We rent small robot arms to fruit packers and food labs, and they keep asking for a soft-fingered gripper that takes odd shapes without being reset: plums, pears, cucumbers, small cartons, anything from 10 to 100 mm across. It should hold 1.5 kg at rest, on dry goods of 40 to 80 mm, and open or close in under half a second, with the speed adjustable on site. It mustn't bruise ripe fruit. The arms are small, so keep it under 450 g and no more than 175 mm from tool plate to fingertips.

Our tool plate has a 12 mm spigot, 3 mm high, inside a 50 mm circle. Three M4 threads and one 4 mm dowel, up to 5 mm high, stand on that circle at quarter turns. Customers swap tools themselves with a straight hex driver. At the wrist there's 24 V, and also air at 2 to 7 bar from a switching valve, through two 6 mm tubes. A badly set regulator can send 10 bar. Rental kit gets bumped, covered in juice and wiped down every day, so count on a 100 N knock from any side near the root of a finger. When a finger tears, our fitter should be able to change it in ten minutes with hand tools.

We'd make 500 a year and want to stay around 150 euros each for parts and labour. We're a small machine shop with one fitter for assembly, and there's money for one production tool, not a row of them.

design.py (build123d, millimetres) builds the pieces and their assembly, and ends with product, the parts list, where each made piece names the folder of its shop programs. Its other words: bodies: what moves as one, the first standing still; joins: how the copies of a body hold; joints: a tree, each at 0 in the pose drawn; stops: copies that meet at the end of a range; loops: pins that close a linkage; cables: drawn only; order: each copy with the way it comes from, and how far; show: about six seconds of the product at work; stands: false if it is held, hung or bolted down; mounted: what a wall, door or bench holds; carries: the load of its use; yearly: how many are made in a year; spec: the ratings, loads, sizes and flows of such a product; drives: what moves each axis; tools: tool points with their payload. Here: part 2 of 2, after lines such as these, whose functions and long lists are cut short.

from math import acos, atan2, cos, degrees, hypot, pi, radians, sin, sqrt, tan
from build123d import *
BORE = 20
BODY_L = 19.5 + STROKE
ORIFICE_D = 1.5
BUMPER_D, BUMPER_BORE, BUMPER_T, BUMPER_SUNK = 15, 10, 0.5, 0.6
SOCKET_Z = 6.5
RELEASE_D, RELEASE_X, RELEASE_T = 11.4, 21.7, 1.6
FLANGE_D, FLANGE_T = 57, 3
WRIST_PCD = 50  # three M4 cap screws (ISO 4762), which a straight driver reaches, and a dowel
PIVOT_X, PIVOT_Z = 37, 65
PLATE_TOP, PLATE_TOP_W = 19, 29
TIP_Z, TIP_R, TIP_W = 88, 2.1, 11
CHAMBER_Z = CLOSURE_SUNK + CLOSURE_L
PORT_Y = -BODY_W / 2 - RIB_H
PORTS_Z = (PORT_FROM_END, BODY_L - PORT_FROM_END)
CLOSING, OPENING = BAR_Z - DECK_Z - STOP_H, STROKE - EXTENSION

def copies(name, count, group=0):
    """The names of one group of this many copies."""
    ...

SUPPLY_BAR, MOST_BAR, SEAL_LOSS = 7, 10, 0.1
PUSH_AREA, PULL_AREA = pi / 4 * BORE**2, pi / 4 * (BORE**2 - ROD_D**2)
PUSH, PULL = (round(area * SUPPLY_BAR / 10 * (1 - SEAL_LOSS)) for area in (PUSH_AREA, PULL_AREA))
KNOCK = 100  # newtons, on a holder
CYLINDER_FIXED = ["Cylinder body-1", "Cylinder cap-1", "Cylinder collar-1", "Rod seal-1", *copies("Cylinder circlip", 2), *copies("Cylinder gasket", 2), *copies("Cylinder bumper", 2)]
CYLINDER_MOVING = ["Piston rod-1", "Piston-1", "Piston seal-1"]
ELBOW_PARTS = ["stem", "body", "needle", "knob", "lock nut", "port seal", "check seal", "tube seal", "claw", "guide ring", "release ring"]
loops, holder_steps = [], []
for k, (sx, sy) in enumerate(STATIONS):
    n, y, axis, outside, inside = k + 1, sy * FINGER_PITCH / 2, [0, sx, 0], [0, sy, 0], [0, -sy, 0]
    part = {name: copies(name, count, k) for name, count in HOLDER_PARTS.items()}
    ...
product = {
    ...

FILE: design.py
    # The throttles set a stroke of 0.2 s. A cylinder has no peak: rated is its pull, which grips, and peak its push, which opens
    "drives": [{"joint": "rod", "by": ["Cylinder body-1", "Piston rod-1"], "rated": PULL, "peak": PUSH, "speed": 50}],
    "tools": [{"on": "Finger-1", "at": [0, 0, PIVOT_Z + (PLATE_TOP + TIP_Z) / 2], "payload_kg": 1.5}],
    # Supply: filtered air at 2 to 7 bar from a 5/2 valve on the arm, by two 6 mm tubes that are not part of the gripper.
    # The upper elbow feeds the rod side and closes; the lower one feeds the cap side and opens. Nothing is electric.
    "cables": [],
    # Pins are greased where they turn. Every screw in a tapped hole takes medium-strength thread locker; holder screws are drawn to 0.6 N m.
    "order": [
        {"put": CYLINDER_FIXED + CYLINDER_MOVING},
        {"put": ["Flange-1"], "from": [0, 0, -1], "travel": 10},
        {"put": copies("Flange screw", 2), "from": [0, 0, -1], "travel": 20},
        {"put": ["Base plate-1"], "from": [0, 0, 1], "travel": 30},
        {"put": copies("Base screw", 2), "from": [0, 0, 1], "travel": 20},
        {"put": copies("Stop screw", 2), "from": [0, 0, 1], "travel": 20},
        {"group": "crossbar and adapter", "steps": [
            {"put": ["Crossbar-1"]},
            {"put": ["Rod adapter-1"], "from": [0, 0, 1], "travel": 10},
            {"put": copies("Crossbar screw", 4), "from": [0, 0, 1], "travel": 15}]},
        {"put": ["@crossbar and adapter"], "from": [0, 0, 1], "travel": 15},
        {"put": ["Rod screw-1"], "from": [0, 0, 1], "travel": 20},  # the crossbar is held; the seals' drag holds the rod until its end grips the pilot
        *holder_steps,
        *[{"put": [f"Elbow {name}-{k + 1}" for name in ELBOW_PARTS] + copies("Elbow O-ring", 2, k), "from": [0, -1, 0], "travel": 15} for k in range(2)],
    ],
    "show": [{"move": {"rod": OPENING}, "seconds": 0.7}, {"move": {"rod": -CLOSING}, "seconds": 1.5}, {"move": {"rod": OPENING}, "seconds": 1.2},
             {"move": {"rod": -CLOSING / 2}, "seconds": 1}, {"move": {"rod": -CLOSING / 2}, "seconds": 0.8}, {"move": {"rod": 0}, "seconds": 0.8}],
    "carries": [{"on": copies("Finger", 4), "newtons": 15, "way": [0, 0, way]} for way in (-1, 1)],
    "stands": False,
    "mounted": ["Flange-1"],
    "spec": {
        "grams": 390,
        "mates": [["Flange-1", f"PCD {WRIST_PCD}"]],
        "work": [{"drive": "rod", "by": "fluid", "out": "finger 1", "travel": 40, "newtons": 2200, "rated": PULL}],
        "loads": [{"in": "Cylinder body-1", "bar": MOST_BAR}, {"on": "Crossbar-1", "newtons": round(PUSH_AREA * MOST_BAR / 10), "way": [0, 0, 1]},
                  *[{"on": "Outer plate-1", "newtons": KNOCK, "way": way} for way in ([1, 0, 0], [0, 1, 0], [0, 0, -1])]],
        "flows": [{"of": "air", "bar": SUPPLY_BAR, "bore": 1, "in": [RELEASE_X, PORT_Y - SOCKET_Z, FLANGE_T + port], "out": [0, -(BORE + BUMPER_D) / 4, FLANGE_T + chamber]}
                  for port, chamber in zip(PORTS_Z, (CHAMBER_Z + ORIFICE_D / 2, BODY_L - CHAMBER_Z - ORIFICE_D / 2))],
    },
}
